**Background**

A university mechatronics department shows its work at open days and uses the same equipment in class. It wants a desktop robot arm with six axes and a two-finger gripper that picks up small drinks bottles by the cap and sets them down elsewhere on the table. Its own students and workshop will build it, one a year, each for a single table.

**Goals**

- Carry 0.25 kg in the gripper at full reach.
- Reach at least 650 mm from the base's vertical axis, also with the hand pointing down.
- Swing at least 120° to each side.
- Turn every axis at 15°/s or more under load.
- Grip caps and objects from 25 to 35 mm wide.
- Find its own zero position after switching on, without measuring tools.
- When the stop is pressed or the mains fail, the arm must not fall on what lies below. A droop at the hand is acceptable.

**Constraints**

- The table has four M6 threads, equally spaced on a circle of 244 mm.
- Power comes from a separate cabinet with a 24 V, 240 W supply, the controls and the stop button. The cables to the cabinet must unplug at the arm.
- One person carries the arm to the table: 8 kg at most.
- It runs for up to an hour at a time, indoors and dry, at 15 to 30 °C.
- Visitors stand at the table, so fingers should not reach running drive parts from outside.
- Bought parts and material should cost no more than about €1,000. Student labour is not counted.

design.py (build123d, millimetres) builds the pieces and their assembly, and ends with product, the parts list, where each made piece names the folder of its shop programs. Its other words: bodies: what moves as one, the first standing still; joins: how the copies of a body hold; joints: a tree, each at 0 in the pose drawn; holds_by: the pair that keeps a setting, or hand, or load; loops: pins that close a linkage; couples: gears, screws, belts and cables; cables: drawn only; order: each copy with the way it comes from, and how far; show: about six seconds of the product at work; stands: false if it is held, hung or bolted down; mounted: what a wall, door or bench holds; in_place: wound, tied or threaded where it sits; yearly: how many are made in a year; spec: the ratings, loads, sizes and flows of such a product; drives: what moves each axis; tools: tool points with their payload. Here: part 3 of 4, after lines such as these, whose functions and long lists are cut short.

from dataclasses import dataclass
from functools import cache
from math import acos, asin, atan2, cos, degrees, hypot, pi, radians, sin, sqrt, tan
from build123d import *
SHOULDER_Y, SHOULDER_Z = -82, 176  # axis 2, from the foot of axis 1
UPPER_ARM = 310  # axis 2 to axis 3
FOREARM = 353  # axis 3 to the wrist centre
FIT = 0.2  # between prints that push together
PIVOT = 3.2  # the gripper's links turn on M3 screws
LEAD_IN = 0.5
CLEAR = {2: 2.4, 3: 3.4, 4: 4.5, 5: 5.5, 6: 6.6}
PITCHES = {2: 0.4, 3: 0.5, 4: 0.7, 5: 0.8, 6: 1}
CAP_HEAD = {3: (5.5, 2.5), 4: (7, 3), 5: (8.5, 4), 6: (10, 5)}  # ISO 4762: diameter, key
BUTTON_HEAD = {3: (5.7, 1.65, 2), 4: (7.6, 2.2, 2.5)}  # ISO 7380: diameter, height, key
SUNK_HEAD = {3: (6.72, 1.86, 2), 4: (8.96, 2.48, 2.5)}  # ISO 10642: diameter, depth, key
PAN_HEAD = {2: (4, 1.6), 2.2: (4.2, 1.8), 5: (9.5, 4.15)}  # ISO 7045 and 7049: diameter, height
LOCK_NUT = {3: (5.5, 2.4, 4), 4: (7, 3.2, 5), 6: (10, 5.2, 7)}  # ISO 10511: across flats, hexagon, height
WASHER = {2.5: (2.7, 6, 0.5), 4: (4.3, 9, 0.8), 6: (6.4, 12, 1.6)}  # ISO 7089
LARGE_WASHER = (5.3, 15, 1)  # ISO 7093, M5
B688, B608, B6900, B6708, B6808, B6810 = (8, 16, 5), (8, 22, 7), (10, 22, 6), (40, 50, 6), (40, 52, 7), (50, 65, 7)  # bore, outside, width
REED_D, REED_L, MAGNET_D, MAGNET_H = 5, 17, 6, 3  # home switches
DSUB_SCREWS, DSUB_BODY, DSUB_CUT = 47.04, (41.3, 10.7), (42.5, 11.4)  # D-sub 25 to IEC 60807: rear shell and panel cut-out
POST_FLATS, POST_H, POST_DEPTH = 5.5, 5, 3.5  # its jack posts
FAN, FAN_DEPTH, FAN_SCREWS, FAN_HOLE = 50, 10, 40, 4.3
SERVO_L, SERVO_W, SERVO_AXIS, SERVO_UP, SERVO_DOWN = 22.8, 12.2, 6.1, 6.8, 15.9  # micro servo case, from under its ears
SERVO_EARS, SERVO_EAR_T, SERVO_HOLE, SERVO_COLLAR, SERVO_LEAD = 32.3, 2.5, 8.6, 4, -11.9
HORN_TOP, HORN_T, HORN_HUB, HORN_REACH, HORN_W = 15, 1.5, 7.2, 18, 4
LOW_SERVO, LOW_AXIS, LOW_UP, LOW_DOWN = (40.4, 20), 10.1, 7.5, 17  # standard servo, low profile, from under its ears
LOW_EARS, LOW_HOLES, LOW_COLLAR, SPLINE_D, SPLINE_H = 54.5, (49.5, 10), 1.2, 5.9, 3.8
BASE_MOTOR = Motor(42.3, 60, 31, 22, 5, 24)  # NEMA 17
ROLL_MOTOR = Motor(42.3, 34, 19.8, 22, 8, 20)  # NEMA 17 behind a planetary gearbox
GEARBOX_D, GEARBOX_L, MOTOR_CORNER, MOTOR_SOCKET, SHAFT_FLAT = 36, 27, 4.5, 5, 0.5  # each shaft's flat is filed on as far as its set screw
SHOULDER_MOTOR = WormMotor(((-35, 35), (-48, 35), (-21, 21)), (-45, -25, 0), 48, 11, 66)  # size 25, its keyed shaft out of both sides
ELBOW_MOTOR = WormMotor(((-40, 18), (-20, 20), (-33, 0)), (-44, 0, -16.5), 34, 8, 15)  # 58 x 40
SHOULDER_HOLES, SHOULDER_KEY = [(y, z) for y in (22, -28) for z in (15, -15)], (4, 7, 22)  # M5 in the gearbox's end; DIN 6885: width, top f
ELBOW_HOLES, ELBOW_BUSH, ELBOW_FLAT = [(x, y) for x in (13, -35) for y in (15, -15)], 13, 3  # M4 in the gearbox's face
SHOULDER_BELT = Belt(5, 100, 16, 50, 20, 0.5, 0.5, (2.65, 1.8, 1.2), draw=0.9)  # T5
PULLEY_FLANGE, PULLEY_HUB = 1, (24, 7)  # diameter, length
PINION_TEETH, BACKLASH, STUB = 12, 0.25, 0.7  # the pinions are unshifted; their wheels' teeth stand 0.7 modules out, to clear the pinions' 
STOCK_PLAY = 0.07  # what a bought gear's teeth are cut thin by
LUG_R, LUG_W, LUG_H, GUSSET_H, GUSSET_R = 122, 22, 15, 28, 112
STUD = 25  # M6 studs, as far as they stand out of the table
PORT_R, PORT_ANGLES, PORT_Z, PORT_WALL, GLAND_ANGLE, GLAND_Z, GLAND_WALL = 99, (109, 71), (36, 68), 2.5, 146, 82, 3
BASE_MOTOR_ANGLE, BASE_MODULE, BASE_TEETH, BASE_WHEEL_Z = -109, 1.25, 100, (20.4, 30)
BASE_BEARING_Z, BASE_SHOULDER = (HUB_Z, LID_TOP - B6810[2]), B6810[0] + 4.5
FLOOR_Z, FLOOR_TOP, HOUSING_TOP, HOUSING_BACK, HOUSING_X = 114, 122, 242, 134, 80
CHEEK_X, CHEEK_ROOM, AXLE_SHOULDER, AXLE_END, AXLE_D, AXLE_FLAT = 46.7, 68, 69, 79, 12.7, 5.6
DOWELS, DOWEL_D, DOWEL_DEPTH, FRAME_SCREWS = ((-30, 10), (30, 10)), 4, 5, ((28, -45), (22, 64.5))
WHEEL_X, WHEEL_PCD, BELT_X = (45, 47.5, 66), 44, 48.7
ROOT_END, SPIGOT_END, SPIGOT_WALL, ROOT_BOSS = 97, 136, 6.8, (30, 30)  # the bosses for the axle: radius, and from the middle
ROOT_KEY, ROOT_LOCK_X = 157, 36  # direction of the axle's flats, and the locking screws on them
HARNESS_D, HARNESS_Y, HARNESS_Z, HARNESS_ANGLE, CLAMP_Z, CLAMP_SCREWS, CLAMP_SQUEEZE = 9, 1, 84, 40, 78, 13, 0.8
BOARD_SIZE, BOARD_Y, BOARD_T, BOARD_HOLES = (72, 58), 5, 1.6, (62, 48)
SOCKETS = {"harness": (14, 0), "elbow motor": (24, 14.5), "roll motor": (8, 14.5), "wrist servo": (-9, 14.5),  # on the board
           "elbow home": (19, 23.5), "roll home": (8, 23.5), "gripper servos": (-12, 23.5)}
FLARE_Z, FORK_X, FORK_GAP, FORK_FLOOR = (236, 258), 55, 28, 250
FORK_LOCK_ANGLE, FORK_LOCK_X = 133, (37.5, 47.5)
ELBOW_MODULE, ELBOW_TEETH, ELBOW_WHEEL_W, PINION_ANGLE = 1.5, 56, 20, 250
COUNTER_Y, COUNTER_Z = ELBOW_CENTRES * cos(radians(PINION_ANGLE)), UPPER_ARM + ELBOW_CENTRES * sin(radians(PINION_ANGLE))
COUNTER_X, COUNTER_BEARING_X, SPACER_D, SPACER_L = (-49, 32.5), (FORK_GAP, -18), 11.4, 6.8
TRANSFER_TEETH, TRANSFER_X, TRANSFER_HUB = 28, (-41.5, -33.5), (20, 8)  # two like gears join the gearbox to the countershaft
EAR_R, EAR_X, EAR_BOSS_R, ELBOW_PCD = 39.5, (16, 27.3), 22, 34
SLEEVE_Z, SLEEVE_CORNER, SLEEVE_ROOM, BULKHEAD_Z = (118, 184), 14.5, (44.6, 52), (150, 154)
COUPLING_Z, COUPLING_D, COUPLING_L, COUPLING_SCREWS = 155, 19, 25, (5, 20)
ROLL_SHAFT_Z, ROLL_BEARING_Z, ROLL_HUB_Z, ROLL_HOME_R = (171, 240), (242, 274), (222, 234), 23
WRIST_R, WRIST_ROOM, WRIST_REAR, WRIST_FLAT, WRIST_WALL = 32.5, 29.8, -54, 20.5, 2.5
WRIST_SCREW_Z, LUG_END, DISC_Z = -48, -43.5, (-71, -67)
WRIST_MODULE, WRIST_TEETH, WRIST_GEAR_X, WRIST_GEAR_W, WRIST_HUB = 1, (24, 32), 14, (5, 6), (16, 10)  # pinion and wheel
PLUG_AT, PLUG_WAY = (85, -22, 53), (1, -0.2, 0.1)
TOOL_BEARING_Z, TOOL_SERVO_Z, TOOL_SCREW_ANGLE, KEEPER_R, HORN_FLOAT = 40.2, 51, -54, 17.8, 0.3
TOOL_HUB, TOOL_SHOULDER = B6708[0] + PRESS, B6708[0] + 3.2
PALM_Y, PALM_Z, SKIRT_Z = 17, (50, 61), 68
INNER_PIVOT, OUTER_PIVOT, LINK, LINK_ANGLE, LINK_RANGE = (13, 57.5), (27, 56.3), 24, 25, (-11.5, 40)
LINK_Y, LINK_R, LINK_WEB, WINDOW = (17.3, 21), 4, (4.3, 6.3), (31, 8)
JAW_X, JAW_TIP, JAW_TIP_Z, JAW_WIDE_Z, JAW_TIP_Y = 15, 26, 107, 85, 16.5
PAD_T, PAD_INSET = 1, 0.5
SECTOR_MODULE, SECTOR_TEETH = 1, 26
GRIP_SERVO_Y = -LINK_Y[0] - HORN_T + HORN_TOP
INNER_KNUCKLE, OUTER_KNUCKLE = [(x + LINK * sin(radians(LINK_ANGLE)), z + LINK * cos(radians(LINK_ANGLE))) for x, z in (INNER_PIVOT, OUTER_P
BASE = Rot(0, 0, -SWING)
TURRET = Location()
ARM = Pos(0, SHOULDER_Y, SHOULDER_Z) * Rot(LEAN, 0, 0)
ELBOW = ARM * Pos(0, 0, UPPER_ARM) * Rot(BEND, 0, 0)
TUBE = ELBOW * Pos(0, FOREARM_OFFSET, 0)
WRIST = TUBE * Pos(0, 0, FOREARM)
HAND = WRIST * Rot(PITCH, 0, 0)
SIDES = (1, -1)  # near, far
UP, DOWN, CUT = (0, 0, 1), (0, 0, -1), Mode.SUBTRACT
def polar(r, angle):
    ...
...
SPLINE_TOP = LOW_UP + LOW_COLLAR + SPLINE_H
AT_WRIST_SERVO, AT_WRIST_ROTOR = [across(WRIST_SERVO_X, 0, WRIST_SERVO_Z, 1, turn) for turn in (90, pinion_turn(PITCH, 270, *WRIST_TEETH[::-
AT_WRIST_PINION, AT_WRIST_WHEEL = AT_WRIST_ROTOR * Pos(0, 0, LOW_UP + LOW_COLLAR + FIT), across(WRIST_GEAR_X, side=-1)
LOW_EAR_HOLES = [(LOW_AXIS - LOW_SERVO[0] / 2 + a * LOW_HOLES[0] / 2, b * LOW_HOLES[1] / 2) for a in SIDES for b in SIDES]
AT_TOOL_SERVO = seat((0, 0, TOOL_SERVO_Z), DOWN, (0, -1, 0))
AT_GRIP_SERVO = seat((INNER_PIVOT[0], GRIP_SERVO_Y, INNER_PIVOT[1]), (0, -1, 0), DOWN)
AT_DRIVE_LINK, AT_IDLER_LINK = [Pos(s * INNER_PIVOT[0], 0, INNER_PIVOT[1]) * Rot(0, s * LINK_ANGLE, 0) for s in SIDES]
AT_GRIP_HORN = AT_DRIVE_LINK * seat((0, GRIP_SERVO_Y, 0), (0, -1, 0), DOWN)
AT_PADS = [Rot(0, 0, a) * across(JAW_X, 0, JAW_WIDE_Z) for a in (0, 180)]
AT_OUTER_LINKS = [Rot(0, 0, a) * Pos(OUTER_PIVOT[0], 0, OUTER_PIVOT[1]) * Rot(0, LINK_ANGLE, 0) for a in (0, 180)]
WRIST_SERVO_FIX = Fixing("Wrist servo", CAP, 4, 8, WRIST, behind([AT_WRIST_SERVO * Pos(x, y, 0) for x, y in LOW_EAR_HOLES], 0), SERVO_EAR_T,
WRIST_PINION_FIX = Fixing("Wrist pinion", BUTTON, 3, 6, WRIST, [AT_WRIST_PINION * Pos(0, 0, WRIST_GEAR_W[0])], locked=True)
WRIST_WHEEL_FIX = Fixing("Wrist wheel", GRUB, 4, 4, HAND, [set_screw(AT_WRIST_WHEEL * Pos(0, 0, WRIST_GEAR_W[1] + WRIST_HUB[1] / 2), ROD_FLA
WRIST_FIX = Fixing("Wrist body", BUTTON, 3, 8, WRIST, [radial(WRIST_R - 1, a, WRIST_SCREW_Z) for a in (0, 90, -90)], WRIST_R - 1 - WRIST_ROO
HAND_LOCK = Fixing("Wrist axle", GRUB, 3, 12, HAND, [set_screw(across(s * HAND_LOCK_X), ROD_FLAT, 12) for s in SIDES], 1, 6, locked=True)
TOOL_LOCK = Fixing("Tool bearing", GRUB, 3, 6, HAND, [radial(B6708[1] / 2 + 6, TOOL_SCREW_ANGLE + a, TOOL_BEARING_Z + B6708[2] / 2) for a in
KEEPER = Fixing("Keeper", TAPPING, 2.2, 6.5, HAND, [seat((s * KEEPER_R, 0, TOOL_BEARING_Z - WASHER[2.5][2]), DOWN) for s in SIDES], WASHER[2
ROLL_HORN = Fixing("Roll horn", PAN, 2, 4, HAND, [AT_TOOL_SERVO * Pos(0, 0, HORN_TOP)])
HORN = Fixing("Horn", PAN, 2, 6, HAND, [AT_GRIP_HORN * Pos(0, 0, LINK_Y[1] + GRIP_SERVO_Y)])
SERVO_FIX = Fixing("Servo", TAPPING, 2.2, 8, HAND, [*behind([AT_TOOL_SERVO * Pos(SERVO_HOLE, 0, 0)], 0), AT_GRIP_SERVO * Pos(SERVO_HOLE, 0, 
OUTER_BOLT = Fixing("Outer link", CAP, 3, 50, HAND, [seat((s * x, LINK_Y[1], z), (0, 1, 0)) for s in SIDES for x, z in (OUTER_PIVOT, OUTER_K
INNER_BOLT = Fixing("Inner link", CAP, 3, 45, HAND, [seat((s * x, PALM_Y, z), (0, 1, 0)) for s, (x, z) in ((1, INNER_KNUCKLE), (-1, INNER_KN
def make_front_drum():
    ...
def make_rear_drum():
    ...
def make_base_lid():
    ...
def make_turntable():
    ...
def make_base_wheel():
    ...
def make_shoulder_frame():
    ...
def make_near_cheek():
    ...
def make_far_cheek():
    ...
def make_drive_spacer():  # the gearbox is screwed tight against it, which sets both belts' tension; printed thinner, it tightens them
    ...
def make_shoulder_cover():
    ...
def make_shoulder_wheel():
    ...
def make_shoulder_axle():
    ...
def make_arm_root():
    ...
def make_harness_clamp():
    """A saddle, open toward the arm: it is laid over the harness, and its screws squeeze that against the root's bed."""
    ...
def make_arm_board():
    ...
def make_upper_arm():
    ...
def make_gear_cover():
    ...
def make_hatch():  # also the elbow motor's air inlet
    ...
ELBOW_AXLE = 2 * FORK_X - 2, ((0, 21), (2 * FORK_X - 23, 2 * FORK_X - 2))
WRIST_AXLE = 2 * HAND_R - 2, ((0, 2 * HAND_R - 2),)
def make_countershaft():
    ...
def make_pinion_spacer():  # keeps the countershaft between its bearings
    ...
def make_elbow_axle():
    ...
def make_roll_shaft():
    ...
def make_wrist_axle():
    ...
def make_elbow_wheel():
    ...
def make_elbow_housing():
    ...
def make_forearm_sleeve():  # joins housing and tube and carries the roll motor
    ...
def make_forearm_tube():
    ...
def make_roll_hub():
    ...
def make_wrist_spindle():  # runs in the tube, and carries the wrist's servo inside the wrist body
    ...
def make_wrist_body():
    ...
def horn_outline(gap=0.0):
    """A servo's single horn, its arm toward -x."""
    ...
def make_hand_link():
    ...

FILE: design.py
# ================================================================ gripper
def make_gripper_frame():
    (ax, az), (bx, bz), (top, low) = INNER_PIVOT, OUTER_PIVOT, PALM_Z
    half, shoulder = SERVO_W / 2 + FIT, TOOL_BEARING_Z + B6708[2]
    ear = (SERVO_EARS - SERVO_L) / 2 + FIT
    with BuildPart() as frame:
        with BuildSketch(Plane.XZ):
            side = [(bx - 5, top), (bx + 1.5, bz - LINK_R + 0.3), (bx, bz + LINK_R), (bx - 5, low + 1), (bx - 6, SKIRT_Z)]
            outline(*side, (-half - 2, SKIRT_Z), (-half - 4, low + 2), *[(-x, z) for x, z in side[-2::-1]])
            with Locations((bx, bz), (-bx, bz)):
                Circle(LINK_R)
        extrude(amount=PALM_Y, both=True)
        # The hub for the tool roll's bearing
        hub, land = TOOL_HUB / 2, TOOL_SHOULDER / 2
        turned((0, TOOL_BEARING_Z), (hub - LEAD_IN, TOOL_BEARING_Z), (hub, TOOL_BEARING_Z + LEAD_IN), (hub, shoulder), (land, shoulder), (land, top), (0, top))
        block(both(bx), (-PALM_Y, -bx), (shoulder, top), CUT)
        # Both servos go in from below; their cases show at the front
        block(both(half), (-SERVO_AXIS - FIT, SERVO_L - SERVO_AXIS + FIT), (TOOL_BEARING_Z, SKIRT_Z), CUT)
        block(both(HORN_W / 2 + FIT), (0, HORN_REACH + FIT), (TOOL_BEARING_Z, SKIRT_Z), CUT)
        block(both(half), (-SERVO_AXIS - ear, bx), (TOOL_SERVO_Z - SERVO_EAR_T, SKIRT_Z), CUT)
        roof, case = az - SERVO_AXIS - FIT, (GRIP_SERVO_Y - SERVO_UP - FIT, GRIP_SERVO_Y + SERVO_DOWN + FIT)
        block((half, ax + half), case, (roof, SKIRT_Z), CUT)
        block((ax - half, ax + half), (-PALM_Y, case[0]), (roof, SKIRT_Z), CUT)
        block((half, ax + half), (GRIP_SERVO_Y - SERVO_EAR_T - FIT, GRIP_SERVO_Y), (roof - ear, roof), CUT)
        block((half + 2.2, bx - 5.5), (case[1] + 1.4, PALM_Y), (top + 1.5, SKIRT_Z), CUT)
        block((half + 2.2, bx), (case[1] + 1.4, PALM_Y), (low + 1, SKIRT_Z), CUT)
        block((half + 2.2, ax + half - 0.5), (case[1], PALM_Y), (top + 2.5, low + 1.5), CUT)
        drill(SERVO_FIX.faces, 1.7, 0, -6.2)
        drill(KEEPER.faces, 1.7, 0, -6.7)
        drill(SERVO_FIX.seats[1:], PAN_HEAD[2.2][0] + 0.6, 0, 15)
        block((0, -SERVO_HOLE), both(PAN_HEAD[2.2][0] / 2 + 0.3), (0, 15), CUT, SERVO_FIX.seats[1])
        # Ways for the servos' leads
        block((-half, ax), (-PALM_Y, -SERVO_AXIS), (low, SKIRT_Z), CUT)
        block((ax, ax + half + 3.2), (-PALM_Y + 2, 5), (roof, SKIRT_Z), CUT)
        block((ax - 2.5, bx - 6), (3.6, 10.5), (top - 3, roof), CUT)
        block((ax + half, bx + LINK_R), (-3, 7), (top - 3, bz - 2.9), CUT)
        drill([*OUTER_BOLT.seats[::2], INNER_BOLT.seats[2]], PIVOT, 0, -2 * LINK_Y[1])
    return frame.part


def sector_link(side):
    """An inner link along Z from its pivot, with the teeth that mesh with the other side's."""
    step = 360 / SECTOR_TEETH
    first = -step if side > 0 else -1.5 * step
    with BuildSketch(Plane.XZ.offset(LINK_Y[0])) as plate:
        with Locations(Rot(0, 0, 90 + side * (90 + LINK_ANGLE - first))):
            add(gear_outline(SECTOR_MODULE, SECTOR_TEETH, 0.1, only=range(-4, 1) if side > 0 else range(1, 5)))
        Circle(LINK_R + 1.5)
        with Locations((0, LINK / 2)):
            SlotCenterToCenter(LINK, 2 * LINK_R, rotation=90)
        outline((0, 0), (0, LINK - 6), polar(SECTOR_MODULE * (SECTOR_TEETH / 2 - 1.3), 90 + side * (90 + LINK_ANGLE - first - 4 * step)))
        with Locations((0, LINK)):
            Circle(CLEAR[3] / 2, mode=CUT)
    extrude(plate.sketch, amount=LINK_Y[1] - LINK_Y[0])


def make_drive_link():
    horn = AT_DRIVE_LINK.inverse() * AT_GRIP_HORN
    with BuildPart() as link:
        sector_link(1)
        extrude(horn * Pos(0, 0, HORN_TOP - HORN_T) * horn_outline(0.1), amount=HORN_T, mode=CUT)
        drill([horn], CLEAR[2], 0, LINK_Y[1])
    return link.part


def make_idler_link():
    with BuildPart() as link:
        sector_link(-1)
        drill([seat((0, 0, 0), (0, -1, 0))], CLEAR[3], 0, LINK_Y[1])
    return link.part


def make_outer_link():
    with BuildPart() as link:
        for s in SIDES:
            with BuildSketch(Plane.XZ.offset(s * LINK_Y[0])):
                with Locations((0, LINK / 2)):
                    SlotCenterToCenter(LINK, 2 * LINK_R, rotation=90)
                outline((0, -LINK_R), (LINK_WEB[1], -2), (LINK_WEB[1], LINK + 1), (0, LINK + LINK_R))
                with Locations((0, 0), (0, LINK)):
                    Circle(PIVOT / 2, mode=CUT)
            extrude(amount=s * (LINK_Y[1] - LINK_Y[0]))
        block(LINK_WEB, both(LINK_Y[0]), (-2, LINK - 0.5))
        block(LINK_WEB, both(WINDOW[0] / 2), (LINK / 2 - WINDOW[1] / 2 + 0.5, LINK / 2 + WINDOW[1] / 2 + 0.5), CUT)
        block(LINK_WEB, both(6), (-2, 3.5), CUT)  # notch for the lead
    return link.part


def make_finger():
    (cx, cz), (dx, dz) = INNER_KNUCKLE, OUTER_KNUCKLE
    with BuildPart() as finger:
        with BuildSketch(Plane.XZ):
            outline((JAW_X + PAD_T, JAW_TIP_Z), (JAW_TIP, JAW_TIP_Z), (dx + LINK_R, dz + 5), (dx + LINK_R, dz), (dx, dz - LINK_R), (cx, cz - LINK_R), (JAW_X + PAD_T, cz + 2))
            with Locations(INNER_KNUCKLE, OUTER_KNUCKLE):
                Circle(LINK_R)
        extrude(amount=LINK_Y[1], both=True)
        with BuildSketch(Plane.YZ):  # narrow between the links, then tapering to the tip
            side = [(PALM_Y, cz - 10), (PALM_Y, JAW_WIDE_Z - 0.8), (LINK_Y[1] - 0.2, JAW_WIDE_Z), (JAW_TIP_Y, JAW_TIP_Z)]
            outline(*side, *[(-y, z) for y, z in side[::-1]])
        extrude(amount=2 * dx, mode=Mode.INTERSECT)
        for s in SIDES:  # room for the servo's ear
            block((0, dx - 1), (s * (GRIP_SERVO_Y + 0.7), s * (GRIP_SERVO_Y - SERVO_EAR_T - 0.7)), (0, cz + 1.2), CUT)
        drill([OUTER_BOLT.seats[1], INNER_BOLT.seats[0]], PIVOT, 1, -2 * LINK_Y[1])
    return finger.part


PAD_SIDE = [(LINK_Y[1] - 2 * PAD_INSET, PAD_INSET), (JAW_TIP_Y - PAD_INSET, JAW_TIP_Z - JAW_WIDE_Z - PAD_INSET)]
PAD = PAD_SIDE + [(-x, y) for x, y in PAD_SIDE[::-1]]


def make_jaw_pad():
    with BuildPart() as pad:
        with BuildSketch():
            outline(*PAD)
        extrude(amount=PAD_T)
    return pad.part


# ================================================================ bought parts
@cache
def make_screw(kind, d, length):
    tip = 0.12 * d
    shank = [(0, -length), (d / 2 - tip, -length), (d / 2, tip - length)]
    with BuildPart() as screw:
        if kind == CAP:
            head, key = CAP_HEAD[d]
            turned(*shank, (d / 2, 0), (head / 2, 0), (head / 2, 0.9 * d), (head / 2 - 0.1 * d, d), (0, d))
            hex_socket(key, d, 0.55 * d)
        elif kind == SUNK:
            head, depth, key = SUNK_HEAD[d]
            turned(*shank, (d / 2, -depth), (head / 2, 0), (0, 0))
            hex_socket(key, 0, 0.7 * depth)
        elif kind == POST:
            turned(*shank, (d / 2, 0), (0, 0))
            with BuildSketch():
                RegularPolygon(POST_FLATS / 2, 6, major_radius=False)
            extrude(amount=POST_H)
            drill([Location()], d, POST_H - POST_DEPTH, POST_H)
        elif kind == GRUB:
            turned(*shank, (d / 2, 0), (0, 0))
            hex_socket(d / 2, 0, 0.4 * length)
        else:
            head, height = (BUTTON_HEAD if kind == BUTTON else PAN_HEAD)[d][:2]
            rim = (0.15 if kind == BUTTON else 0.45) * height
            if kind == TAPPING:
                shank = [(0, -length), (0.1 * d, -length), (d / 2, 0.8 * d - length)]
            with BuildSketch(Plane.XZ):
                with BuildLine():
                    Polyline((0.25 * head, height), (0, height), *shank, (d / 2, 0), (head / 2, 0), (head / 2, rim))
                    RadiusArc((head / 2, rim), (0.25 * head, height), -0.55 * head)
                make_face()
            revolve(axis=Axis.Z)
            if kind == BUTTON:
                hex_socket(BUTTON_HEAD[d][2], height, 0.7 * height)
            else:
                for a in (0, 90):
                    block(both(0.25 * head), both(0.06 * head), (0.45 * height, height), CUT, Rot(0, 0, a))
    return screw.part


@cache
def make_ring(bore_d, outside, z0, z1):
    with BuildPart() as ring:
        rod([Location()], outside, z0, z1)
        drill([Location()], bore_d, z0, z1)
    return ring.part


def make_insert(d, length):
    return make_ring(d, d + 1, -length, 0)


def make_washer(size):
    return make_ring(*size[:2], 0, size[2])


@cache
def make_lock_nut(d):
    flats, hexagon, height = LOCK_NUT[d]
    with BuildPart() as nut:
        with BuildSketch():
            RegularPolygon(flats / 2, 6, major_radius=False)
        extrude(amount=hexagon)
        turned((0, hexagon), (0.47 * flats, hexagon), (0.47 * flats, height - 0.5), (0.4 * flats, height), (0, height))
        drill([Location()], d, 0, height)
    return nut.part


@cache
def make_plain(d, length, edge):
    """A dowel pin or a disc magnet."""
    with BuildPart() as pin:
        rod([Location()], d, 0, length)
        chamfer(pin.edges().filter_by(GeomType.CIRCLE), edge)
    return pin.part


def make_stud():
    with BuildPart() as stud:
        rod([Location()], 6, -STUD, 0)
        chamfer(stud.edges().group_by(Axis.Z)[-1], 0.6)
    return stud.part


def make_magnet():
    return make_plain(MAGNET_D, MAGNET_H, 0.15)


@cache
def make_reed_switch():
    with BuildPart() as reed:
        rod([Location()], REED_D, -REED_L, 0)
        chamfer(reed.edges().filter_by(GeomType.CIRCLE), 0.3)
    return reed.part


def race(size):
    return size[0] + (0.32 if size[0] < 20 else 0.35) * (size[1] - size[0])


@cache
def make_inner_ring(size):
    half = [(race(size) / 2, 0), (size[0] / 2 + 0.2, 0), (size[0] / 2, 0.2)]
    with BuildPart() as ring:
        turned(*half, *[(r, size[2] - z) for r, z in half[::-1]])
    return ring.part


@cache
def make_outer_ring(size):
    """With its balls and shields."""
    inside, lip, outside, width = race(size) / 2 + 0.3, size[1] / 2 - 0.175 * (size[1] - size[0]), size[1] / 2, size[2]
    half = [(inside, 0.3), (lip, 0.3), (lip, 0), (outside - 0.2, 0), (outside, 0.2)]
    with BuildPart() as ring:
        turned(*half, *[(r, width - z) for r, z in half[::-1]])
    return ring.part


def stepper_case(motor, face):
    """A stepper's body behind that face, with its socket toward the face's -x."""
    with BuildSketch(Plane(face)) as section:
        Rectangle(motor.side, motor.side)
        chamfer(section.vertices(), MOTOR_CORNER)
    extrude(section.sketch, amount=-motor.length)
    block((-motor.side / 2 - MOTOR_SOCKET, -motor.side / 2), both(8), (1 - motor.length, 9 - motor.length), at=face)


def make_motor(motor, gearbox=0):
    """Its face lies on z = 0."""
    with BuildPart() as case:
        stepper_case(motor, Pos(0, 0, -gearbox))
        if gearbox:
            rod([Location()], GEARBOX_D, -gearbox, 0)
        rod([Location()], motor.pilot, 0, 2)
        drill([Location()], motor.shaft + 0.2, -4, 2)
        drill(square(Location(), motor.screws), 3, 0, -4.5 - bool(gearbox))
    return case.part


def worm_case(motor):
    """The gearbox, its neck and its stepper."""
    face = seat(motor.flange, (1, 0, 0), UP)
    with BuildSketch(Plane.XY.offset(motor.box[2][0])) as box:
        outline(*[(motor.box[0][a], motor.box[1][b]) for a, b in ((0, 0), (1, 0), (1, 1), (0, 1))])
        fillet(box.vertices(), 2)
    extrude(box.sketch, amount=motor.box[2][1] - motor.box[2][0])
    rod([face], 32, 0, motor.box[0][0] - motor.flange[0])
    stepper_case(motor, face)


SHOULDER_TAPS = [seat((SHOULDER_MOTOR.box[0][1], y, z), (1, 0, 0)) for y, z in SHOULDER_HOLES]
ELBOW_TAPS = [Pos(x, y, 0) for x, y in ELBOW_HOLES]


def make_shoulder_motor():
    with BuildPart() as case:
        worm_case(SHOULDER_MOTOR)
        rod([Location()], 34, -25, 25)
        drill([Location()], SHOULDER_MOTOR.shaft + 0.2, -25, 25)
        drill(SHOULDER_TAPS, 5, 0, -12)
    return case.part


def make_shoulder_motor_shaft():
    (width, top, length), reach = SHOULDER_KEY, SHOULDER_MOTOR.reach
    with BuildPart() as shaft:
        rod([Location()], SHOULDER_MOTOR.shaft, -reach, reach)
        chamfer(shaft.edges().filter_by(GeomType.CIRCLE), LEAD_IN)
        for s in SIDES:
            block((0, top), both(width / 2), (s * (PULLEY_X + 0.8), s * (PULLEY_X + 0.8 + length)))
    return shaft.part


def make_elbow_motor():
    with BuildPart() as case:
        worm_case(ELBOW_MOTOR)
        rod([Location()], ELBOW_BUSH, 0, 1)
        drill([Location()], ELBOW_MOTOR.shaft + 0.2, -4, 1)
        drill(ELBOW_TAPS, 4, 0, -6)
    return case.part


def make_motor_shaft(motor, flat=None):
    with BuildPart() as shaft:
        rod([Location()], motor.shaft, -3.8, motor.reach)
        chamfer(shaft.edges().group_by(Axis.Z)[-1], 0.06 * motor.shaft)
        block((flat or motor.shaft / 2 - SHAFT_FLAT, motor.shaft), both(motor.shaft), (3, motor.reach), CUT)
    return shaft.part


@cache
def make_pulley():
    """The hub's end lies on z = 0; the keyway and the first set screw's hole point along x."""
    belt, start = SHOULDER_BELT, PULLEY_HUB[1] + PULLEY_FLANGE
    end = start + belt.width + 1 + PULLEY_FLANGE
    with BuildPart() as pulley:
        rod([Location()], PULLEY_HUB[0], 0, PULLEY_HUB[1])
        for z in (PULLEY_HUB[1], end - PULLEY_FLANGE):
            rod([Location()], 2 * belt.radius(belt.small) + 3, z, z + PULLEY_FLANGE)
        extrude(Pos(0, 0, start) * pulley_outline(belt, belt.small), amount=belt.width + 1)
        drill([Location()], SHOULDER_MOTOR.shaft, 0, end)
        block((0, SHOULDER_KEY[1] + 0.3), both(SHOULDER_KEY[0] / 2), (0, end), CUT)
        drill([radial(0, a, PULLEY_HUB[1] / 2) for a in (0, 90)], 4, 0, PULLEY_HUB[0])
    return pulley.part


@cache
def make_gear(module, teeth, width, bore_d, hub, screw):
    """A stock spur gear; its hub's set screw points along x."""
    with BuildPart() as gear:
        extrude(gear_outline(module, teeth, STOCK_PLAY), amount=width)
        rod([Location()], hub[0], width, width + hub[1])
        drill([Location()], bore_d, 0, width + hub[1])
        drill([seat((0, 0, width + hub[1] / 2), (1, 0, 0))], screw, 0, hub[0])
    return gear.part


def make_wrist_pinion():
    with BuildPart() as gear:
        extrude(gear_outline(WRIST_MODULE, WRIST_TEETH[0], STOCK_PLAY), amount=WRIST_GEAR_W[0])
        drill([Location()], SPLINE_D, 0, SPLINE_H - FIT)
        drill([Location()], CLEAR[3], 0, WRIST_GEAR_W[0])
    return gear.part


@cache
def make_belt(belt, phase):
    """Round the large pulley at the origin and the small one on +x; phase shifts its teeth, in pitches."""
    big, little, span = belt.radius(belt.large), belt.radius(belt.small), belt.centres
    lean, length = asin((big - little) / span), belt.teeth * belt.pitch
    wrap = big * (pi / 2 + lean)
    run = length / 2 - wrap - little * (pi / 2 - lean)
    stretch = span * cos(lean) / run  # the straight runs take all of the draw

    def point(s, out):
        s %= length
        if s > length / 2:
            x, y = point(length - s, out)
            return x, -y
        if s < wrap:
            return polar(big + out, 180 + degrees(s / big))
        if s > wrap + run:
            x, y = polar(little + out, degrees((s - length / 2) / little))
            return span + x, y
        along = (s - wrap) * stretch
        return (big + out) * sin(lean) + along * cos(lean), along * sin(lean) - (big + out) * cos(lean)

    root, tip, height = belt.tooth
    tooth = ((-root / 2, 0), (-tip / 2, height), (tip / 2, height), (root / 2, 0))
    marks = [point(s, belt.back) for s in (-wrap, 0, wrap, wrap + run, length / 2, -wrap - run)]
    with BuildPart() as loop:
        with BuildSketch():
            with BuildLine():
                ThreePointArc(*marks[:3])
                Line(*marks[2:4])
                ThreePointArc(*marks[3:])
                Line(marks[5], marks[0])
            make_face()
            Polygon(*[point((k + phase) * belt.pitch + u, -belt.land - h + 0.03) for k in range(belt.teeth) for u, h in tooth], align=None, mode=CUT)
        extrude(amount=belt.width)
    return loop.part


def make_coupling():
    with BuildPart() as coupling:
        rod([Location()], COUPLING_D, 0, COUPLING_L)
        drill([Location()], 8, 0, COUPLING_L)
        drill([seat((0, 0, z), (1, 0, 0)) for z in COUPLING_SCREWS], 4, 0, COUPLING_D)
        for k in range(4):  # the beam's cuts
            block((-5.5, COUPLING_D), both(COUPLING_D), (9.2 + 2 * k, 9.8 + 2 * k), CUT, Rot(0, 0, 180 * k))
    return coupling.part

@cache
def make_servo():
    """The underside of its ears lies on z = 0; the long end points to -x."""
    middle, top = SERVO_AXIS - SERVO_L / 2, SERVO_UP + SERVO_COLLAR
    with BuildPart() as case:
        block((SERVO_AXIS - SERVO_L, SERVO_AXIS), both(SERVO_W / 2), (-SERVO_DOWN, SERVO_UP))
        fillet(case.edges().filter_by(Axis.Z), 0.6)
        with BuildSketch():
            with Locations((middle, 0)):
                RectangleRounded(SERVO_EARS, SERVO_W, 1)
            with Locations((SERVO_HOLE, 0), (2 * middle - SERVO_HOLE, 0)):
                Circle(1.15, mode=CUT)
        extrude(amount=SERVO_EAR_T)
        rod([Location()], 11.6, SERVO_UP, top)
        rod([Pos(-6.6, 0, 0)], 5.6, SERVO_UP, top)
        drill([Location()], 5.2, top - 2, top)
    return case.part


@cache
def make_servo_horn():
    """The output's spline with its horn."""
    top = SERVO_UP + SERVO_COLLAR
    with BuildPart() as horn:
        rod([Location()], 4.8, top - 2, top + 0.5)
        rod([Location()], HORN_HUB, top + 0.5, HORN_TOP)
        extrude(Pos(0, 0, HORN_TOP) * horn_outline(), amount=-HORN_T)
        drill([Location()], 2, HORN_TOP, HORN_TOP - 5.5)
    return horn.part


def make_wrist_servo():
    """The underside of its ears lies on z = 0; the long end points to -x."""
    with BuildPart() as case:
        block((LOW_AXIS - LOW_SERVO[0], LOW_AXIS), both(LOW_SERVO[1] / 2), (-LOW_DOWN, LOW_UP))
        fillet(case.edges().filter_by(Axis.Z), 1)
        with BuildSketch():
            with Locations((LOW_AXIS - LOW_SERVO[0] / 2, 0)):
                RectangleRounded(LOW_EARS, LOW_SERVO[1] - 1, 1.5)
            with Locations(*LOW_EAR_HOLES):
                Circle(2.2, mode=CUT)
        extrude(amount=SERVO_EAR_T)
        rod([Location()], 13, LOW_UP, LOW_UP + LOW_COLLAR)
        drill([Location()], SPLINE_D + 0.2, LOW_UP - 3, LOW_UP + LOW_COLLAR)
    return case.part


def make_wrist_servo_output():
    with BuildPart() as spline:
        rod([Location()], SPLINE_D, LOW_UP - 2.8, SPLINE_TOP)
        drill([Location()], 3, SPLINE_TOP, SPLINE_TOP - 6)
    return spline.part


def make_fan():
    with BuildPart() as fan:
        with BuildSketch():
            RectangleRounded(FAN, FAN, 4)
            Circle(FAN / 2 - 1.4, mode=CUT)
            Circle(12.5)
            with PolarLocations(17.5, 7):
                Rectangle(16, 2, rotation=30)
            with GridLocations(FAN_SCREWS, FAN_SCREWS, 2, 2):
                Circle(FAN_HOLE / 2, mode=CUT)
        extrude(amount=-FAN_DEPTH)
    return fan.part


@cache
def make_dsub():
    with BuildPart() as dsub:
        with BuildSketch():
            RectangleRounded(53, 12.5, 1)
            with GridLocations(DSUB_SCREWS, 1, 2, 1):
                Circle(CLEAR[3] / 2, mode=CUT)
        extrude(amount=1)
        with BuildSketch(Plane.XY.offset(1)) as shell:
            Trapezoid(39, 8.4, 80)
            fillet(shell.vertices(), 2)
        extrude(amount=6)
        with BuildSketch(Plane.XY.offset(7)):
            with Locations((0, -1.4)), GridLocations(2.77, 1, 13, 1):
                Circle(0.6)
            with Locations((0, 1.4)), GridLocations(2.77, 1, 12, 1):
                Circle(0.6)
        extrude(amount=-4, mode=CUT)
        block(both(DSUB_BODY[0] / 2), both(DSUB_BODY[1] / 2), (-4.5, 0))
        block(both(17.5), both(2.2), (-9, -4.5))  # solder cups
    return dsub.part


def make_gland():
    with BuildPart() as gland:
        turned((0, -8), (8, -8), (8, 0), (7.6, 0), (7.6, 5.5), (10.6, 5.5), (10.6, 19), (7.6, 25), (0, 25))
        with BuildSketch():
            RegularPolygon(9.5, 6, major_radius=False)
        extrude(amount=3.5)
        drill([Location()], HARNESS_D + 0.2, -8, 25)
    return gland.part


def make_gland_nut():
    with BuildPart() as nut:
        with BuildSketch():
            RegularPolygon(11, 6, major_radius=False)
            Circle(8, mode=CUT)
        extrude(amount=4.5)
    return nut.part


def make_servo_plug():
    """A keyed four-pole plug and socket under clear shrink sleeve."""
    with BuildPart() as plug:
        block(both(4), both(6), both(12))
        fillet(plug.edges(), 2.5)
    return plug.part


# ================================================================ assembly
AT_SHOULDER = Pos(0, SHOULDER_Y, SHOULDER_Z)
AT_ELBOW_AXLE = across(-ELBOW_AXLE[0] / 2, 0, UPPER_ARM, 1, FORK_LOCK_ANGLE)
BASE_BEARINGS = [Pos(0, 0, z) for z in BASE_BEARING_Z]
SHOULDER_BEARINGS = [AT_SHOULDER * across(s * AXLE_SHOULDER, side=s) for s in SIDES]
COUNTER_BEARINGS = [ARM * across(x, COUNTER_Y, COUNTER_Z, s) for s, x in zip(SIDES, COUNTER_BEARING_X)]
ELBOW_BEARINGS = [ELBOW * across(s * EAR_X[1], side=-s) for s in SIDES]
ROLL_BEARINGS = [TUBE * Pos(0, 0, z) for z in ROLL_BEARING_Z]
WRIST_BEARINGS = [WRIST * across(s * WRIST_FLAT, side=-s) for s in SIDES]
REEDS = [BASE * AT_BASE_REED, AT_SLOT, ARM * AT_ELBOW_REED, TUBE * AT_ROLL_REED]
MAGNETS = [AT_BASE_MAGNET, ARM * AT_ROOT_MAGNET, ELBOW * AT_ELBOW_MAGNET, TUBE * AT_ROLL_MAGNET]
AT_PLUG = HAND * seat(PLUG_AT, PLUG_WAY)

if __name__ == "__main__":
    assembly = Compound(children=[
        BASE * make_rear_drum(),  # Rear drum-1
        BASE * make_front_drum(),  # Front drum-1
        BASE * make_base_lid(),  # Base lid-1
        *[BASE * at * make_dsub() for at in AT_PORTS],  # Connector
        BASE * AT_GLAND * make_gland(),  # Cable gland-1
        BASE * behind([AT_GLAND], GLAND_WALL)[0] * make_gland_nut(),  # Gland nut-1
        BASE * AT_BASE_MOTOR * make_motor(BASE_MOTOR),  # Base motor-1
        BASE * AT_BASE_ROTOR * make_motor_shaft(BASE_MOTOR),  # Base motor shaft-1
        BASE * AT_BASE_ROTOR * Pos(0, 0, BASE_PINION_Z) * make_gear(BASE_MODULE, PINION_TEETH, BASE_PINION_W, BASE_MOTOR.shaft, BASE_PINION_HUB, 3),  # Base pinion-1
        *[at * make_outer_ring(B6810) for at in BASE_BEARINGS],  # Base bearing outer ring
        *[at * make_inner_ring(B6810) for at in BASE_BEARINGS],  # Base bearing inner ring
        TURRET * make_turntable(),  # Turntable-1
        AT_BASE_WHEEL * make_base_wheel(),  # Base wheel-1
        *[Pos(*at, FLOOR_Z - DOWEL_DEPTH) * make_plain(DOWEL_D, 2 * DOWEL_DEPTH, 0.4) for at in DOWELS],  # Dowel
        *[at * make_reed_switch() for at in REEDS],  # Home switch
        *[at * Pos(0, 0, -MAGNET_H) * make_magnet() for at in MAGNETS],  # Magnet
        *SPLIT.screws(),  # Drum screw
        *SPLIT.inserts(),  # Drum insert
        *LID.screws(),  # Lid screw
        *LID.inserts(),  # Lid insert
        *[BASE * at * Pos(0, 0, STUD - LUG_H) * make_stud() for at in AT_LUGS],  # Table stud
        *[BASE * at * make_washer(WASHER[6]) for at in AT_LUGS],  # Table washer
        *[BASE * at * Pos(0, 0, WASHER[6][2]) * make_lock_nut(6) for at in AT_LUGS],  # Table nut
        *PORT.screws(),  # Port screw
        *PORT.nuts(),  # Port nut
        *BASE_MOTOR_FIX.screws(),  # Base motor screw
        *BASE_PINION_FIX.screws(),  # Base pinion screw, nylon patch
        *BASE_WHEEL_FIX.screws(),  # Base wheel screw, nylon patch
        *BASE_WHEEL_FIX.inserts(),  # Base wheel insert

        TURRET * make_shoulder_frame(),  # Shoulder frame-1
        TURRET * make_near_cheek(),  # Near cheek-1
        TURRET * make_far_cheek(),  # Far cheek-1
        TURRET * make_shoulder_cover(),  # Shoulder cover-1
        AT_FAN * make_fan(),  # Fan-1
        AT_SHOULDER_MOTOR * make_shoulder_motor(),  # Shoulder motor-1
        AT_SHOULDER_ROTOR * make_shoulder_motor_shaft(),  # Shoulder motor shaft-1
        TURRET * make_drive_spacer(),  # Drive spacer-1
        *[at * make_pulley() for at in AT_PULLEYS],  # Shoulder pulley
        *[AT_SHOULDER * across(x, turn=BELT_TURN) * make_belt(SHOULDER_BELT, SHOULDER_PHASE) for x in (BELT_X, -BELT_X - SHOULDER_BELT.width)],  # Shoulder belt
        *[at * make_outer_ring(B6900) for at in SHOULDER_BEARINGS],  # Shoulder bearing outer ring
        *[at * make_inner_ring(B6900) for at in SHOULDER_BEARINGS],  # Shoulder bearing inner ring
        *FRAME.screws(),  # Frame screw
        *FRAME.inserts(),  # Frame insert
        *SHOULDER_MOTOR_FIX.screws(),  # Shoulder motor screw, nylon patch
        *SHOULDER_MOTOR_FIX.washers(LARGE_WASHER),  # Shoulder motor washer
        *SHOULDER_PULLEY_FIX.screws(),  # Shoulder pulley screw, nylon patch
        *TIE.screws(),  # Cheek screw
        *TIE.inserts(),  # Cheek insert
        *COVER.screws(),  # Cover screw
        *COVER.inserts(),  # Cover insert
        *FAN_FIX.screws(),  # Fan screw

        ARM * make_arm_root(),  # Arm root-1
        ARM * across(0, turn=ROOT_KEY) * make_shoulder_axle(),  # Shoulder axle-1
        *[ARM * at * make_shoulder_wheel() for at in AT_SHOULDER_WHEELS],  # Shoulder wheel
        ARM * make_harness_clamp(),  # Harness clamp-1
        ARM * AT_BOARD * make_arm_board(),  # Arm board-1
        ARM * make_upper_arm(),  # Upper arm-1
        ARM * make_gear_cover(),  # Gear cover-1
        ARM * make_hatch(),  # Hatch-1
        ARM * AT_ELBOW_MOTOR * make_elbow_motor(),  # Elbow motor-1
        ARM * AT_ELBOW_ROTOR * make_motor_shaft(ELBOW_MOTOR, ELBOW_FLAT),  # Elbow motor shaft-1
        *[ARM * at * make_gear(ELBOW_MODULE, TRANSFER_TEETH, TRANSFER_W, ELBOW_MOTOR.shaft, TRANSFER_HUB, 4) for at in AT_TRANSFER_GEARS],  # Transfer gear
        ARM * AT_COUNTER * Pos(0, 0, COUNTER_X[0]) * make_countershaft(),  # Countershaft-1
        ARM * AT_COUNTER * Pos(0, 0, -ELBOW_PINION_W / 2) * make_gear(ELBOW_MODULE, PINION_TEETH, ELBOW_PINION_W, B688[0], ELBOW_PINION_HUB, 4),  # Elbow pinion-1
        *[ARM * AT_COUNTER * Pos(0, 0, x) * make_pinion_spacer() for x in SPACER_X],  # Pinion spacer
        *[at * make_outer_ring(B688) for at in COUNTER_BEARINGS],  # Countershaft bearing outer ring
        *[at * make_inner_ring(B688) for at in COUNTER_BEARINGS],  # Countershaft bearing inner ring
        ARM * AT_ELBOW_AXLE * make_elbow_axle(),  # Elbow axle-1
        *WHEEL.screws(),  # Shoulder wheel screw
        *WHEEL.inserts(),  # Shoulder wheel insert
        *ROOT_LOCK.screws(),  # Shoulder axle screw, nylon patch
        *ROOT_LOCK.inserts(),  # Shoulder axle insert
        *ARM_FIX.screws(),  # Arm screw
        *ARM_FIX.inserts(),  # Arm insert
        *CLAMP.screws(),  # Clamp screw
        *CLAMP.inserts(),  # Clamp insert
        *BOARD.screws(),  # Board screw
        *BOARD.inserts(),  # Board insert
        *ELBOW_MOTOR_FIX.screws(),  # Elbow motor screw, nylon patch
        *ELBOW_MOTOR_FIX.washers(WASHER[4]),  # Elbow motor washer
        *TRANSFER_FIX.screws(),  # Transfer gear screw, nylon patch
        *COUNTER_FIX.screws(),  # Countershaft screw, nylon patch
        *GEAR_COVER.screws(),  # Gear cover screw
        *GEAR_COVER.inserts(),  # Gear cover insert
        *HATCH.screws(),  # Hatch screw
        *HATCH.inserts(),  # Hatch insert
        *FORK_LOCK.screws(),  # Elbow axle screw, nylon patch
        *FORK_LOCK.inserts(),  # Elbow axle insert

        ELBOW * make_elbow_housing(),  # Elbow housing-1
        ELBOW * make_elbow_wheel(),  # Elbow wheel-1
        *[at * make_outer_ring(B608) for at in ELBOW_BEARINGS],  # Elbow bearing outer ring
        *[at * make_inner_ring(B608) for at in ELBOW_BEARINGS],  # Elbow bearing inner ring
        TUBE * make_forearm_sleeve(),  # Forearm sleeve-1
        TUBE * make_forearm_tube(),  # Forearm tube-1
        TUBE * AT_ROLL_MOTOR * make_motor(ROLL_MOTOR, GEARBOX_L),  # Roll motor-1
        TUBE * Pos(0, 0, BULKHEAD_Z[0]) * make_motor_shaft(ROLL_MOTOR),  # Roll motor shaft-1
        TUBE * Pos(0, 0, COUPLING_Z) * make_coupling(),  # Coupling-1
        TUBE * Pos(0, 0, ROLL_SHAFT_Z[0]) * make_roll_shaft(),  # Roll shaft-1
        TUBE * make_roll_hub(),  # Roll hub-1
        *[at * make_outer_ring(B6808) for at in ROLL_BEARINGS],  # Roll bearing outer ring
        *[at * make_inner_ring(B6808) for at in ROLL_BEARINGS],  # Roll bearing inner ring
        *ELBOW_FIX.screws(),  # Elbow wheel screw
        *ELBOW_FIX.nuts(),  # Elbow wheel nut
        *SEAM.screws(),  # Sleeve screw
        *SEAM.inserts(),  # Sleeve insert
        *ROLL_MOTOR_FIX.screws(),  # Roll motor screw
        *COUPLING_FIX.screws(),  # Coupling screw, nylon patch
        *ROLL_LOCK.screws(),  # Roll shaft screw, nylon patch
        *ROLL_LOCK.inserts(),  # Roll shaft insert
        *ROLL_HUB.screws(),  # Roll hub screw, nylon patch
        *ROLL_HUB.inserts(),  # Roll hub insert

        WRIST * make_wrist_spindle(),  # Wrist spindle-1
        WRIST * make_wrist_body(),  # Wrist body-1
        WRIST * AT_WRIST_SERVO * make_wrist_servo(),  # Wrist servo-1
        WRIST * AT_WRIST_ROTOR * make_wrist_servo_output(),  # Wrist servo output-1
        WRIST * AT_WRIST_PINION * make_wrist_pinion(),  # Wrist pinion-1
        *[at * make_outer_ring(B688) for at in WRIST_BEARINGS],  # Wrist bearing outer ring
        *[at * make_inner_ring(B688) for at in WRIST_BEARINGS],  # Wrist bearing inner ring
        HAND * AT_WRIST_WHEEL * make_gear(WRIST_MODULE, WRIST_TEETH[1], WRIST_GEAR_W[1], B688[0], WRIST_HUB, 4),  # Wrist wheel-1
        HAND * across(-WRIST_AXLE[0] / 2) * make_wrist_axle(),  # Wrist axle-1
        HAND * make_hand_link(),  # Hand link-1
        *WRIST_SERVO_FIX.screws(),  # Wrist servo screw
        *WRIST_SERVO_FIX.inserts(),  # Wrist servo insert
        *WRIST_PINION_FIX.screws(),  # Wrist pinion screw, nylon patch
        *WRIST_WHEEL_FIX.screws(),  # Wrist wheel screw, nylon patch
        *WRIST_FIX.screws(),  # Wrist body screw
        *WRIST_FIX.inserts(),  # Wrist body insert
        *HAND_LOCK.screws(),  # Wrist axle screw, nylon patch
        *HAND_LOCK.inserts(),  # Wrist axle insert
        *TOOL_LOCK.screws(),  # Tool bearing screw, nylon patch
        *TOOL_LOCK.inserts(),  # Tool bearing insert

        HAND * make_gripper_frame(),  # Gripper frame-1
        HAND * Pos(0, 0, TOOL_BEARING_Z) * make_outer_ring(B6708),  # Tool bearing outer ring-1
        HAND * Pos(0, 0, TOOL_BEARING_Z) * make_inner_ring(B6708),  # Tool bearing inner ring-1
        *[HAND * at * make_servo() for at in (AT_TOOL_SERVO, AT_GRIP_SERVO)],  # Servo
        *[HAND * at * make_servo_horn() for at in (AT_TOOL_SERVO, AT_GRIP_HORN)],  # Servo horn
        HAND * AT_DRIVE_LINK * make_drive_link(),  # Drive link-1
        HAND * AT_IDLER_LINK * make_idler_link(),  # Idler link-1
        *[HAND * at * make_outer_link() for at in AT_OUTER_LINKS],  # Outer link
        *[HAND * Rot(0, 0, a) * make_finger() for a in (0, 180)],  # Finger
        *[HAND * at * make_jaw_pad() for at in AT_PADS],  # Jaw pad
        AT_PLUG * make_servo_plug(),  # Servo plug-1
        *KEEPER.screws(),  # Keeper screw
        *KEEPER.washers(WASHER[2.5]),  # Keeper washer
        *ROLL_HORN.screws(),  # Roll horn screw
        *HORN.screws(),  # Horn screw
        *SERVO_FIX.screws(),  # Servo screw
        *OUTER_BOLT.screws(),  # Outer link screw
        *OUTER_BOLT.nuts(),  # Outer link nut
        *INNER_BOLT.screws(),  # Inner link screw
        *INNER_BOLT.nuts(),  # Inner link nut
    ])


# ================================================================ product
RED, WHITE, STEEL = "#de2430 plastic", "#f3f1ec plastic", "steel"
X, Y = (1, 0, 0), (0, 1, 0)
FIXINGS = [SPLIT, LID, PORT, BASE_MOTOR_FIX, BASE_PINION_FIX, BASE_WHEEL_FIX, FRAME, SHOULDER_MOTOR_FIX, SHOULDER_PULLEY_FIX, TIE, COVER, FAN_FIX, WHEEL, ROOT_LOCK,
           ARM_FIX, CLAMP, BOARD, HATCH, ELBOW_MOTOR_FIX, TRANSFER_FIX, COUNTER_FIX, GEAR_COVER, FORK_LOCK, ELBOW_FIX, SEAM, ROLL_MOTOR_FIX, COUPLING_FIX, ROLL_LOCK, ROLL_HUB,
           WRIST_SERVO_FIX, WRIST_PINION_FIX, WRIST_WHEEL_FIX, WRIST_FIX, HAND_LOCK, TOOL_LOCK, KEEPER, ROLL_HORN, HORN, SERVO_FIX, OUTER_BOLT, INNER_BOLT]
FIRST, SECOND = slice(1), slice(1, 2)
MICRO_SERVO = "programmable digital micro servo with steel gears, potentiometer and single horn, 5 V, 0.54 N m at stall"
WRIST_SERVO = "digital servo, standard size, low profile, 270 degrees, with steel gears and potentiometer, 25-tooth spline, 5 V, 1.5 N m at stall"


def made(material, finish, *names):
    return {name: {"folder": name.lower().replace(" ", "_"), "material": material, "finish": finish} for name in names}


def bought(name, material, finish, grams, *threads):
    return {"bought": name, "material": material, "finish": finish, "grams": grams, **({"threads": list(threads)} if threads else {})}


def tapped(d, start, end, pitch=None):
    return {"male": False, "d": d, "pitch": pitch or PITCHES[d], "from": list(start), "to": list(end)}


def stepper(piece, name, grams, shaft_grams, taps, d=3, depth=4.5):
    holes = [tapped(d, spot(at), spot(at, (0, 0, -depth))) for at in taps]
    return {piece: bought(name, "steel", "blackened steel", grams, *holes), f"{piece} shaft": bought(name, "steel", STEEL, shaft_grams)}


def bearing(piece, name, *grams):
    rings = (f"{piece} bearing outer ring", f"{piece} bearing inner ring")
    return {ring: bought(name, "steel", STEEL, g) for ring, g in zip(rings, grams)} if grams else {ring: {"bought": name} for ring in rings}


def on_shaft(name, material, grams, screw, bore_d, hub, turns=(0,), start=0):
    return bought(name, material, material, grams, *[tapped(screw, *[spot(radial(d / 2, a, start + hub[1] / 2)) for d in (hub[0], bore_d)]) for a in turns])


def stock_gear(module, teeth, width, bore_d, hub, screw, grams):
    return on_shaft(f"spur gear module {module}, {teeth} teeth, unshifted, {width:g} wide, bore {bore_d}", "steel", grams, screw, bore_d, hub, start=width)


def toothed_belt(kind, belt, grams):
    name = f"timing belt {kind}, {belt.width} wide, endless, {belt.teeth * belt.pitch} long, {belt.teeth} teeth"
    return {**bought(name, "rubber", "black rubber", grams), "flexible": True}


def ring(piece, which, *numbers):
    return [f"{piece} bearing {which} ring-{n}" for n in numbers]


def rings(piece, n):
    return ring(piece, "outer", n) + ring(piece, "inner", n)


def hardware(*fixings):
    return [c for f in fixings for what in ("screw", "insert")[:1 + bool(f.insert)] for c in f.copies(what)]


def hinge(name, on, moves, frame, axis, at=(0, 0, 0), span=None, pose=0):
    return {"name": name, "type": "hinge", "on": on, "moves": moves, "at": spot(frame, at), "axis": way(frame, axis), **({"range": [a - pose for a in span]} if span else {})}


def put(copies, frame=None, *moves):
    """One step: the copies leave their place by these moves in that frame."""
    step = {"put": [copies] if isinstance(copies, str) else copies}
    if len(moves) == 1:
        step |= {"from": way(frame, Vector(moves[0]).normalized()), "travel": Vector(moves[0]).length}
    elif moves:
        step["path"] = [way(frame, move) for move in moves]
    return step


def group(name, *steps):
    return {"group": name, "steps": list(steps)}


def lead(d, colour, *runs):
    """A cable through runs of (body, frame, point, ...); its heading at each point is midway between the ways from the last and to the next."""
    points = [(body, Vector(spot(frame, p))) for body, frame, *places in runs for p in places]
    heading = lambda k: ((points[k][1] - points[max(k - 1, 0)][1]).normalized() if k else Vector()) + ((points[k + 1][1] - points[k][1]).normalized() if k + 1 < len(points) else Vector())
    return {"d": d, "finish": colour, "through": [[body, [round(v, 2) for v in p], [round(v, 3) for v in heading(k).normalized()]] for k, (body, p) in enumerate(points)]}


def down_the_spindle(x, y, pin):
    """From the shoulder's floor through the hollow spindle, under the base wheel and the fence, and up to their connector."""
    angle = PORT_ANGLES[1] + 2 * (pin - 8)
    return (("turret", TURRET, (x, y, FLOOR_TOP), (x, y, 95)),
            ("base", TURRET, (x, y, 28)),
            ("base", BASE, (*polar(26, angle), 11), (*polar(62, angle), 9), (*polar(76, angle), 22), (*polar(71, angle), PORT_Z[1] - 16)),
            ("base", BASE * AT_PORTS[1], (-pin, 0, -17), (-pin, 0, -9)))


def from_the_board(socket):
    return [(SOCKETS[socket][0], BOARD_Y + SOCKETS[socket][1], SPIGOT_END + z) for z in (8, 24)]


def past_the_elbow(x, y, socket, *bight):
    """From the arm board over the elbow's boss into its housing, where a bight gives what the bending elbow takes."""
    return (("upper arm", ARM, *from_the_board(socket), (x, y, 205), (x, y, FORK_FLOOR), (x, y + 5, UPPER_ARM - 25), (x, y + 6, UPPER_ARM)),
            ("forearm", ELBOW, (x, y + 12, 2), (x, y + 26, 14), *bight))

def along_the_forearm(x, angle):
    """Under the roll motor, through the bulkhead, with a quarter turn of slack round the roll shaft, and through the spindle."""
    return (("forearm", TUBE, (x, -24, 84), (x, -23.6, 120), (x, -22, BULKHEAD_Z[1]), (*polar(17, angle + 65), 185), (*polar(17, angle + 25), 210)),
            ("wrist", TUBE, (*polar(12.4, angle), ROLL_HUB_Z[1] - 3), (*polar(12.4, angle), ROLL_BEARING_Z[0] + 3), (*polar(12.4, angle), FOREARM + DISC_Z[0] - 6)))


def to_the_plug(y, z):
    """From the gripper's frame through the outer link's notch."""
    return (("gripper", HAND, (22, y, 51), (33, y, 52), (46, -1, z), (58, -11, z - 1), (68, -18, z)), ("gripper", AT_PLUG, (0, 0, -11)))


product = {
    "name": "01 six-axis desktop robot arm with gripper",
    "yearly": 1,
    "pieces": {
        **made("PLA", RED, "Front drum", "Turntable", "Base wheel", "Near cheek", "Far cheek", "Shoulder cover", "Shoulder wheel", "Elbow wheel", "Forearm tube"),
        **made("PLA", WHITE, "Rear drum", "Gear cover", "Hatch", "Hand link", "Gripper frame", "Drive link", "Idler link", "Outer link", "Finger"),
        **made("PETG", RED, "Base lid", "Shoulder frame", "Drive spacer", "Arm root", "Roll hub"),
        **made("PETG", WHITE, "Harness clamp", "Upper arm", "Pinion spacer", "Elbow housing", "Forearm sleeve", "Wrist spindle", "Wrist body"),
        **made("steel C45", STEEL, "Shoulder axle", "Countershaft", "Elbow axle", "Roll shaft", "Wrist axle"),
        **made("rubber NBR", "#f3f1ec rubber", "Jaw pad"),
        **made("FR4", "green", "Arm board"),
        # Behind their worms, the shoulder's stepper holds 0.55 N m and the elbow's 0.26
        **stepper("Base motor", "stepper motor NEMA 17, 60 long, 0.65 N m, 2.1 A", 476, 4, square(Location(), BASE_MOTOR.screws)),
        **stepper("Shoulder motor", "stepper motor NEMA 17, 48 long, 2 A, with self-locking worm gearbox 50:1, size 25, double keyed shaft 11, 12 N m", 1070, 100, SHOULDER_TAPS, 5, 12),
        **stepper("Elbow motor", "stepper motor NEMA 17, 34 long, 1.3 A, with self-locking worm gearbox 50:1, 58 x 40, shaft 8, 3.5 N m", 462, 7, ELBOW_TAPS, 4, 6),
        **stepper("Roll motor", "stepper motor NEMA 17, 34 long, with planetary gearbox 5.18:1, 1.2 N m, 1.3 A", 381, 9, square(Location(), ROLL_MOTOR.screws), depth=5.5),
        "Wrist servo": bought(WRIST_SERVO, "PC", "black plastic", 49),
        "Wrist servo output": bought(WRIST_SERVO, "steel", STEEL, 1.3, tapped(3, (0, 0, SPLINE_TOP), (0, 0, SPLINE_TOP - 6))),
        "Servo": bought(MICRO_SERVO, "PC", "#4b3f8f plastic", 19),
        "Servo horn": bought(MICRO_SERVO, "PA6", WHITE, 1.1, tapped(2, (0, 0, HORN_TOP), (0, 0, HORN_TOP - 5.5))),
        **bearing("Base", "thin section bearing 50 x 65 x 7, radial, 6.1 kN", 30, 22),
        **bearing("Roll", "thin section bearing 40 x 52 x 7, radial, 3.4 kN", 18.6, 13.3),
        **bearing("Tool", "thin section bearing 40 x 50 x 6, radial, 2.5 kN", 13.5, 9.5),
        **bearing("Shoulder", "BEARING 6900"), **bearing("Countershaft", "BEARING 688"), **bearing("Elbow", "BEARING 608"), **bearing("Wrist", "BEARING 688"),
        "Base pinion": stock_gear(BASE_MODULE, PINION_TEETH, BASE_PINION_W, BASE_MOTOR.shaft, BASE_PINION_HUB, 3, 18),
        "Transfer gear": stock_gear(ELBOW_MODULE, TRANSFER_TEETH, TRANSFER_W, ELBOW_MOTOR.shaft, TRANSFER_HUB, 4, 100),
        "Elbow pinion": stock_gear(ELBOW_MODULE, PINION_TEETH, ELBOW_PINION_W, B688[0], ELBOW_PINION_HUB, 4, 48),
        "Wrist wheel": stock_gear(WRIST_MODULE, WRIST_TEETH[1], WRIST_GEAR_W[1], B688[0], WRIST_HUB, 4, 47),
        "Wrist pinion": bought(f"servo gear module {WRIST_MODULE}, {WRIST_TEETH[0]} teeth, for a 25-tooth spline", "brass", "brass", 18),
        "Shoulder pulley": on_shaft(f"timing pulley T5, {SHOULDER_BELT.small} teeth, 16 mm belt, bore 11 with keyway in line with a groove", "aluminium", 42, 4, SHOULDER_MOTOR.shaft, PULLEY_HUB, (0, 90)),
        "Shoulder belt": toothed_belt("T5", SHOULDER_BELT, 19),
        "Coupling": bought("beam coupling 19 x 25, bores 8 and 8", "aluminium", "aluminium", 14, *[tapped(4, (COUPLING_D / 2, 0, z), (4, 0, z)) for z in COUPLING_SCREWS]),
        "Fan": bought("axial fan 50 x 50 x 10, 24 V 2 W, 18 m3/h", "PBT-GF30", "black plastic", 23),
        "Connector": bought("D-sub 25 panel socket, power inlet from the 24 V supply and drivers, 5 A a pole", "steel", "zinc steel", 12),  # a plugged pole keys each
        "Cable gland": {"bought": "GLAND M16"},
        "Gland nut": bought("lock nut M16 x 1.5 for a cable gland, nylon", "PA6", "light grey plastic", 1.3, tapped(16, (0, 0, 0), (0, 0, 4.5), 1.5)),
        "Home switch": bought("reed switch in a round case 5 x 17, normally open, with its two-core lead", "ABS", "black plastic", 1),
        "Servo plug": bought("keyed four-pole plug and socket, 3 A, in clear shrink sleeve", "PA6", "#e6d9d6 plastic", 2),
        "Magnet": {"bought": "MAGNET 6x3"},
        "Dowel": {"bought": "ISO2338 4x10"},
        **{f.piece(): {"bought": f"{f.kind} {'' if f.kind == TAPPING else 'M'}{f.d}x{f.length}", "finish": "zinc steel"} for f in FIXINGS if f.kind != POST},
        PORT.piece(): bought("D-sub jack post M3, 5 high, with a stud of 8", "brass", "brass", 1.35,  # takes the plug's locking screw
                             {**tapped(3, (0, 0, 0), (0, 0, -PORT.length)), "male": True}, tapped(3, (0, 0, POST_H), (0, 0, POST_H - POST_DEPTH))),
        **{f"{f.name} insert": {"bought": f"INSERT M{f.d}x{f.insert}"} for f in FIXINGS if f.insert},
        **{f"{f.name} nut": {"bought": f"ISO10511 M{f.d}"} for f in (PORT, ELBOW_FIX, OUTER_BOLT, INNER_BOLT)},
        "Shoulder motor washer": {"bought": "large or penny washer ISO7093 M5, 15 x 1, zinc steel", "material": "mild steel", "finish": "zinc steel", "grams": 1.21},
        "Elbow motor washer": {"bought": "ISO7089 M4"},
        "Keeper washer": {"bought": "ISO7089 M2.5"},
        "Table stud": {"bought": f"ROD M6x{STUD}", "finish": "zinc steel"},
        "Table washer": {"bought": "ISO7089 M6"},
        "Table nut": {"bought": "ISO10511 M6"},
    },
    "bodies": {
        "base": ["Rear drum-1", "Front drum-1", "Base lid-1"],
        "base rotor": ["Base motor shaft-1", "Base pinion-1", *hardware(BASE_PINION_FIX)],
        "turret": ["Turntable-1", "Base wheel-1", *ring("Base", "inner", 1, 2), "Dowel-1", "Dowel-2", "Magnet-1", "Home switch-2", "Shoulder frame-1", "Near cheek-1", "Far cheek-1",
                   "Shoulder cover-1", "Fan-1", "Shoulder motor-1", "Drive spacer-1", "Shoulder belt-1", "Shoulder belt-2", *ring("Shoulder", "outer", 1, 2),
                   *hardware(BASE_WHEEL_FIX, FRAME, SHOULDER_MOTOR_FIX, TIE, COVER, FAN_FIX), *SHOULDER_MOTOR_FIX.copies("washer")],
        "shoulder rotor": ["Shoulder motor shaft-1", "Shoulder pulley-1", "Shoulder pulley-2", *hardware(SHOULDER_PULLEY_FIX)],
        "upper arm": ["Arm root-1", "Shoulder axle-1", "Shoulder wheel-1", "Shoulder wheel-2", "Harness clamp-1", "Arm board-1", "Upper arm-1", "Gear cover-1", "Hatch-1", "Elbow motor-1", "Elbow axle-1",
                      "Magnet-2", "Home switch-3", *ring("Shoulder", "inner", 1, 2), *ring("Countershaft", "outer", 1, 2), *ring("Elbow", "inner", 1, 2),
                      *hardware(WHEEL, ROOT_LOCK, ARM_FIX, CLAMP, BOARD, HATCH, ELBOW_MOTOR_FIX, GEAR_COVER, FORK_LOCK), *ELBOW_MOTOR_FIX.copies("washer")],
        "elbow rotor": ["Elbow motor shaft-1", "Transfer gear-1", *TRANSFER_FIX.copies(only=FIRST)],
        "countershaft": ["Countershaft-1", "Transfer gear-2", "Elbow pinion-1", "Pinion spacer-1", "Pinion spacer-2", *ring("Countershaft", "inner", 1, 2),
                         *TRANSFER_FIX.copies(only=SECOND), *hardware(COUNTER_FIX)],
        "forearm": ["Elbow housing-1", "Elbow wheel-1", "Forearm sleeve-1", "Forearm tube-1", "Roll motor-1", "Magnet-3", "Home switch-4", *ring("Elbow", "outer", 1, 2), *ring("Roll", "outer", 1, 2),
                    *hardware(ELBOW_FIX, SEAM, ROLL_MOTOR_FIX), *ELBOW_FIX.copies("nut")],
        "wrist": ["Wrist spindle-1", "Wrist body-1", "Roll motor shaft-1", "Coupling-1", "Roll shaft-1", "Roll hub-1", "Wrist servo-1", "Magnet-4",
                  *ring("Roll", "inner", 1, 2), *ring("Wrist", "outer", 1, 2), *hardware(COUPLING_FIX, ROLL_LOCK, ROLL_HUB, WRIST_SERVO_FIX, WRIST_FIX)],
        "wrist rotor": ["Wrist servo output-1", "Wrist pinion-1", *hardware(WRIST_PINION_FIX)],
        "hand": ["Hand link-1", "Wrist axle-1", "Wrist wheel-1", "Servo horn-1", *ring("Wrist", "inner", 1, 2), *ring("Tool", "outer", 1), *hardware(WRIST_WHEEL_FIX, HAND_LOCK, TOOL_LOCK, ROLL_HORN)],
        "gripper": ["Gripper frame-1", "Servo-1", "Servo-2", "Servo plug-1", *ring("Tool", "inner", 1), *hardware(SERVO_FIX, KEEPER), *KEEPER.copies("washer"), "Inner link screw-3", "Inner link nut-3"],
        "drive link": ["Drive link-1", "Servo horn-2", *hardware(HORN)],
        "idler link": ["Idler link-1"],
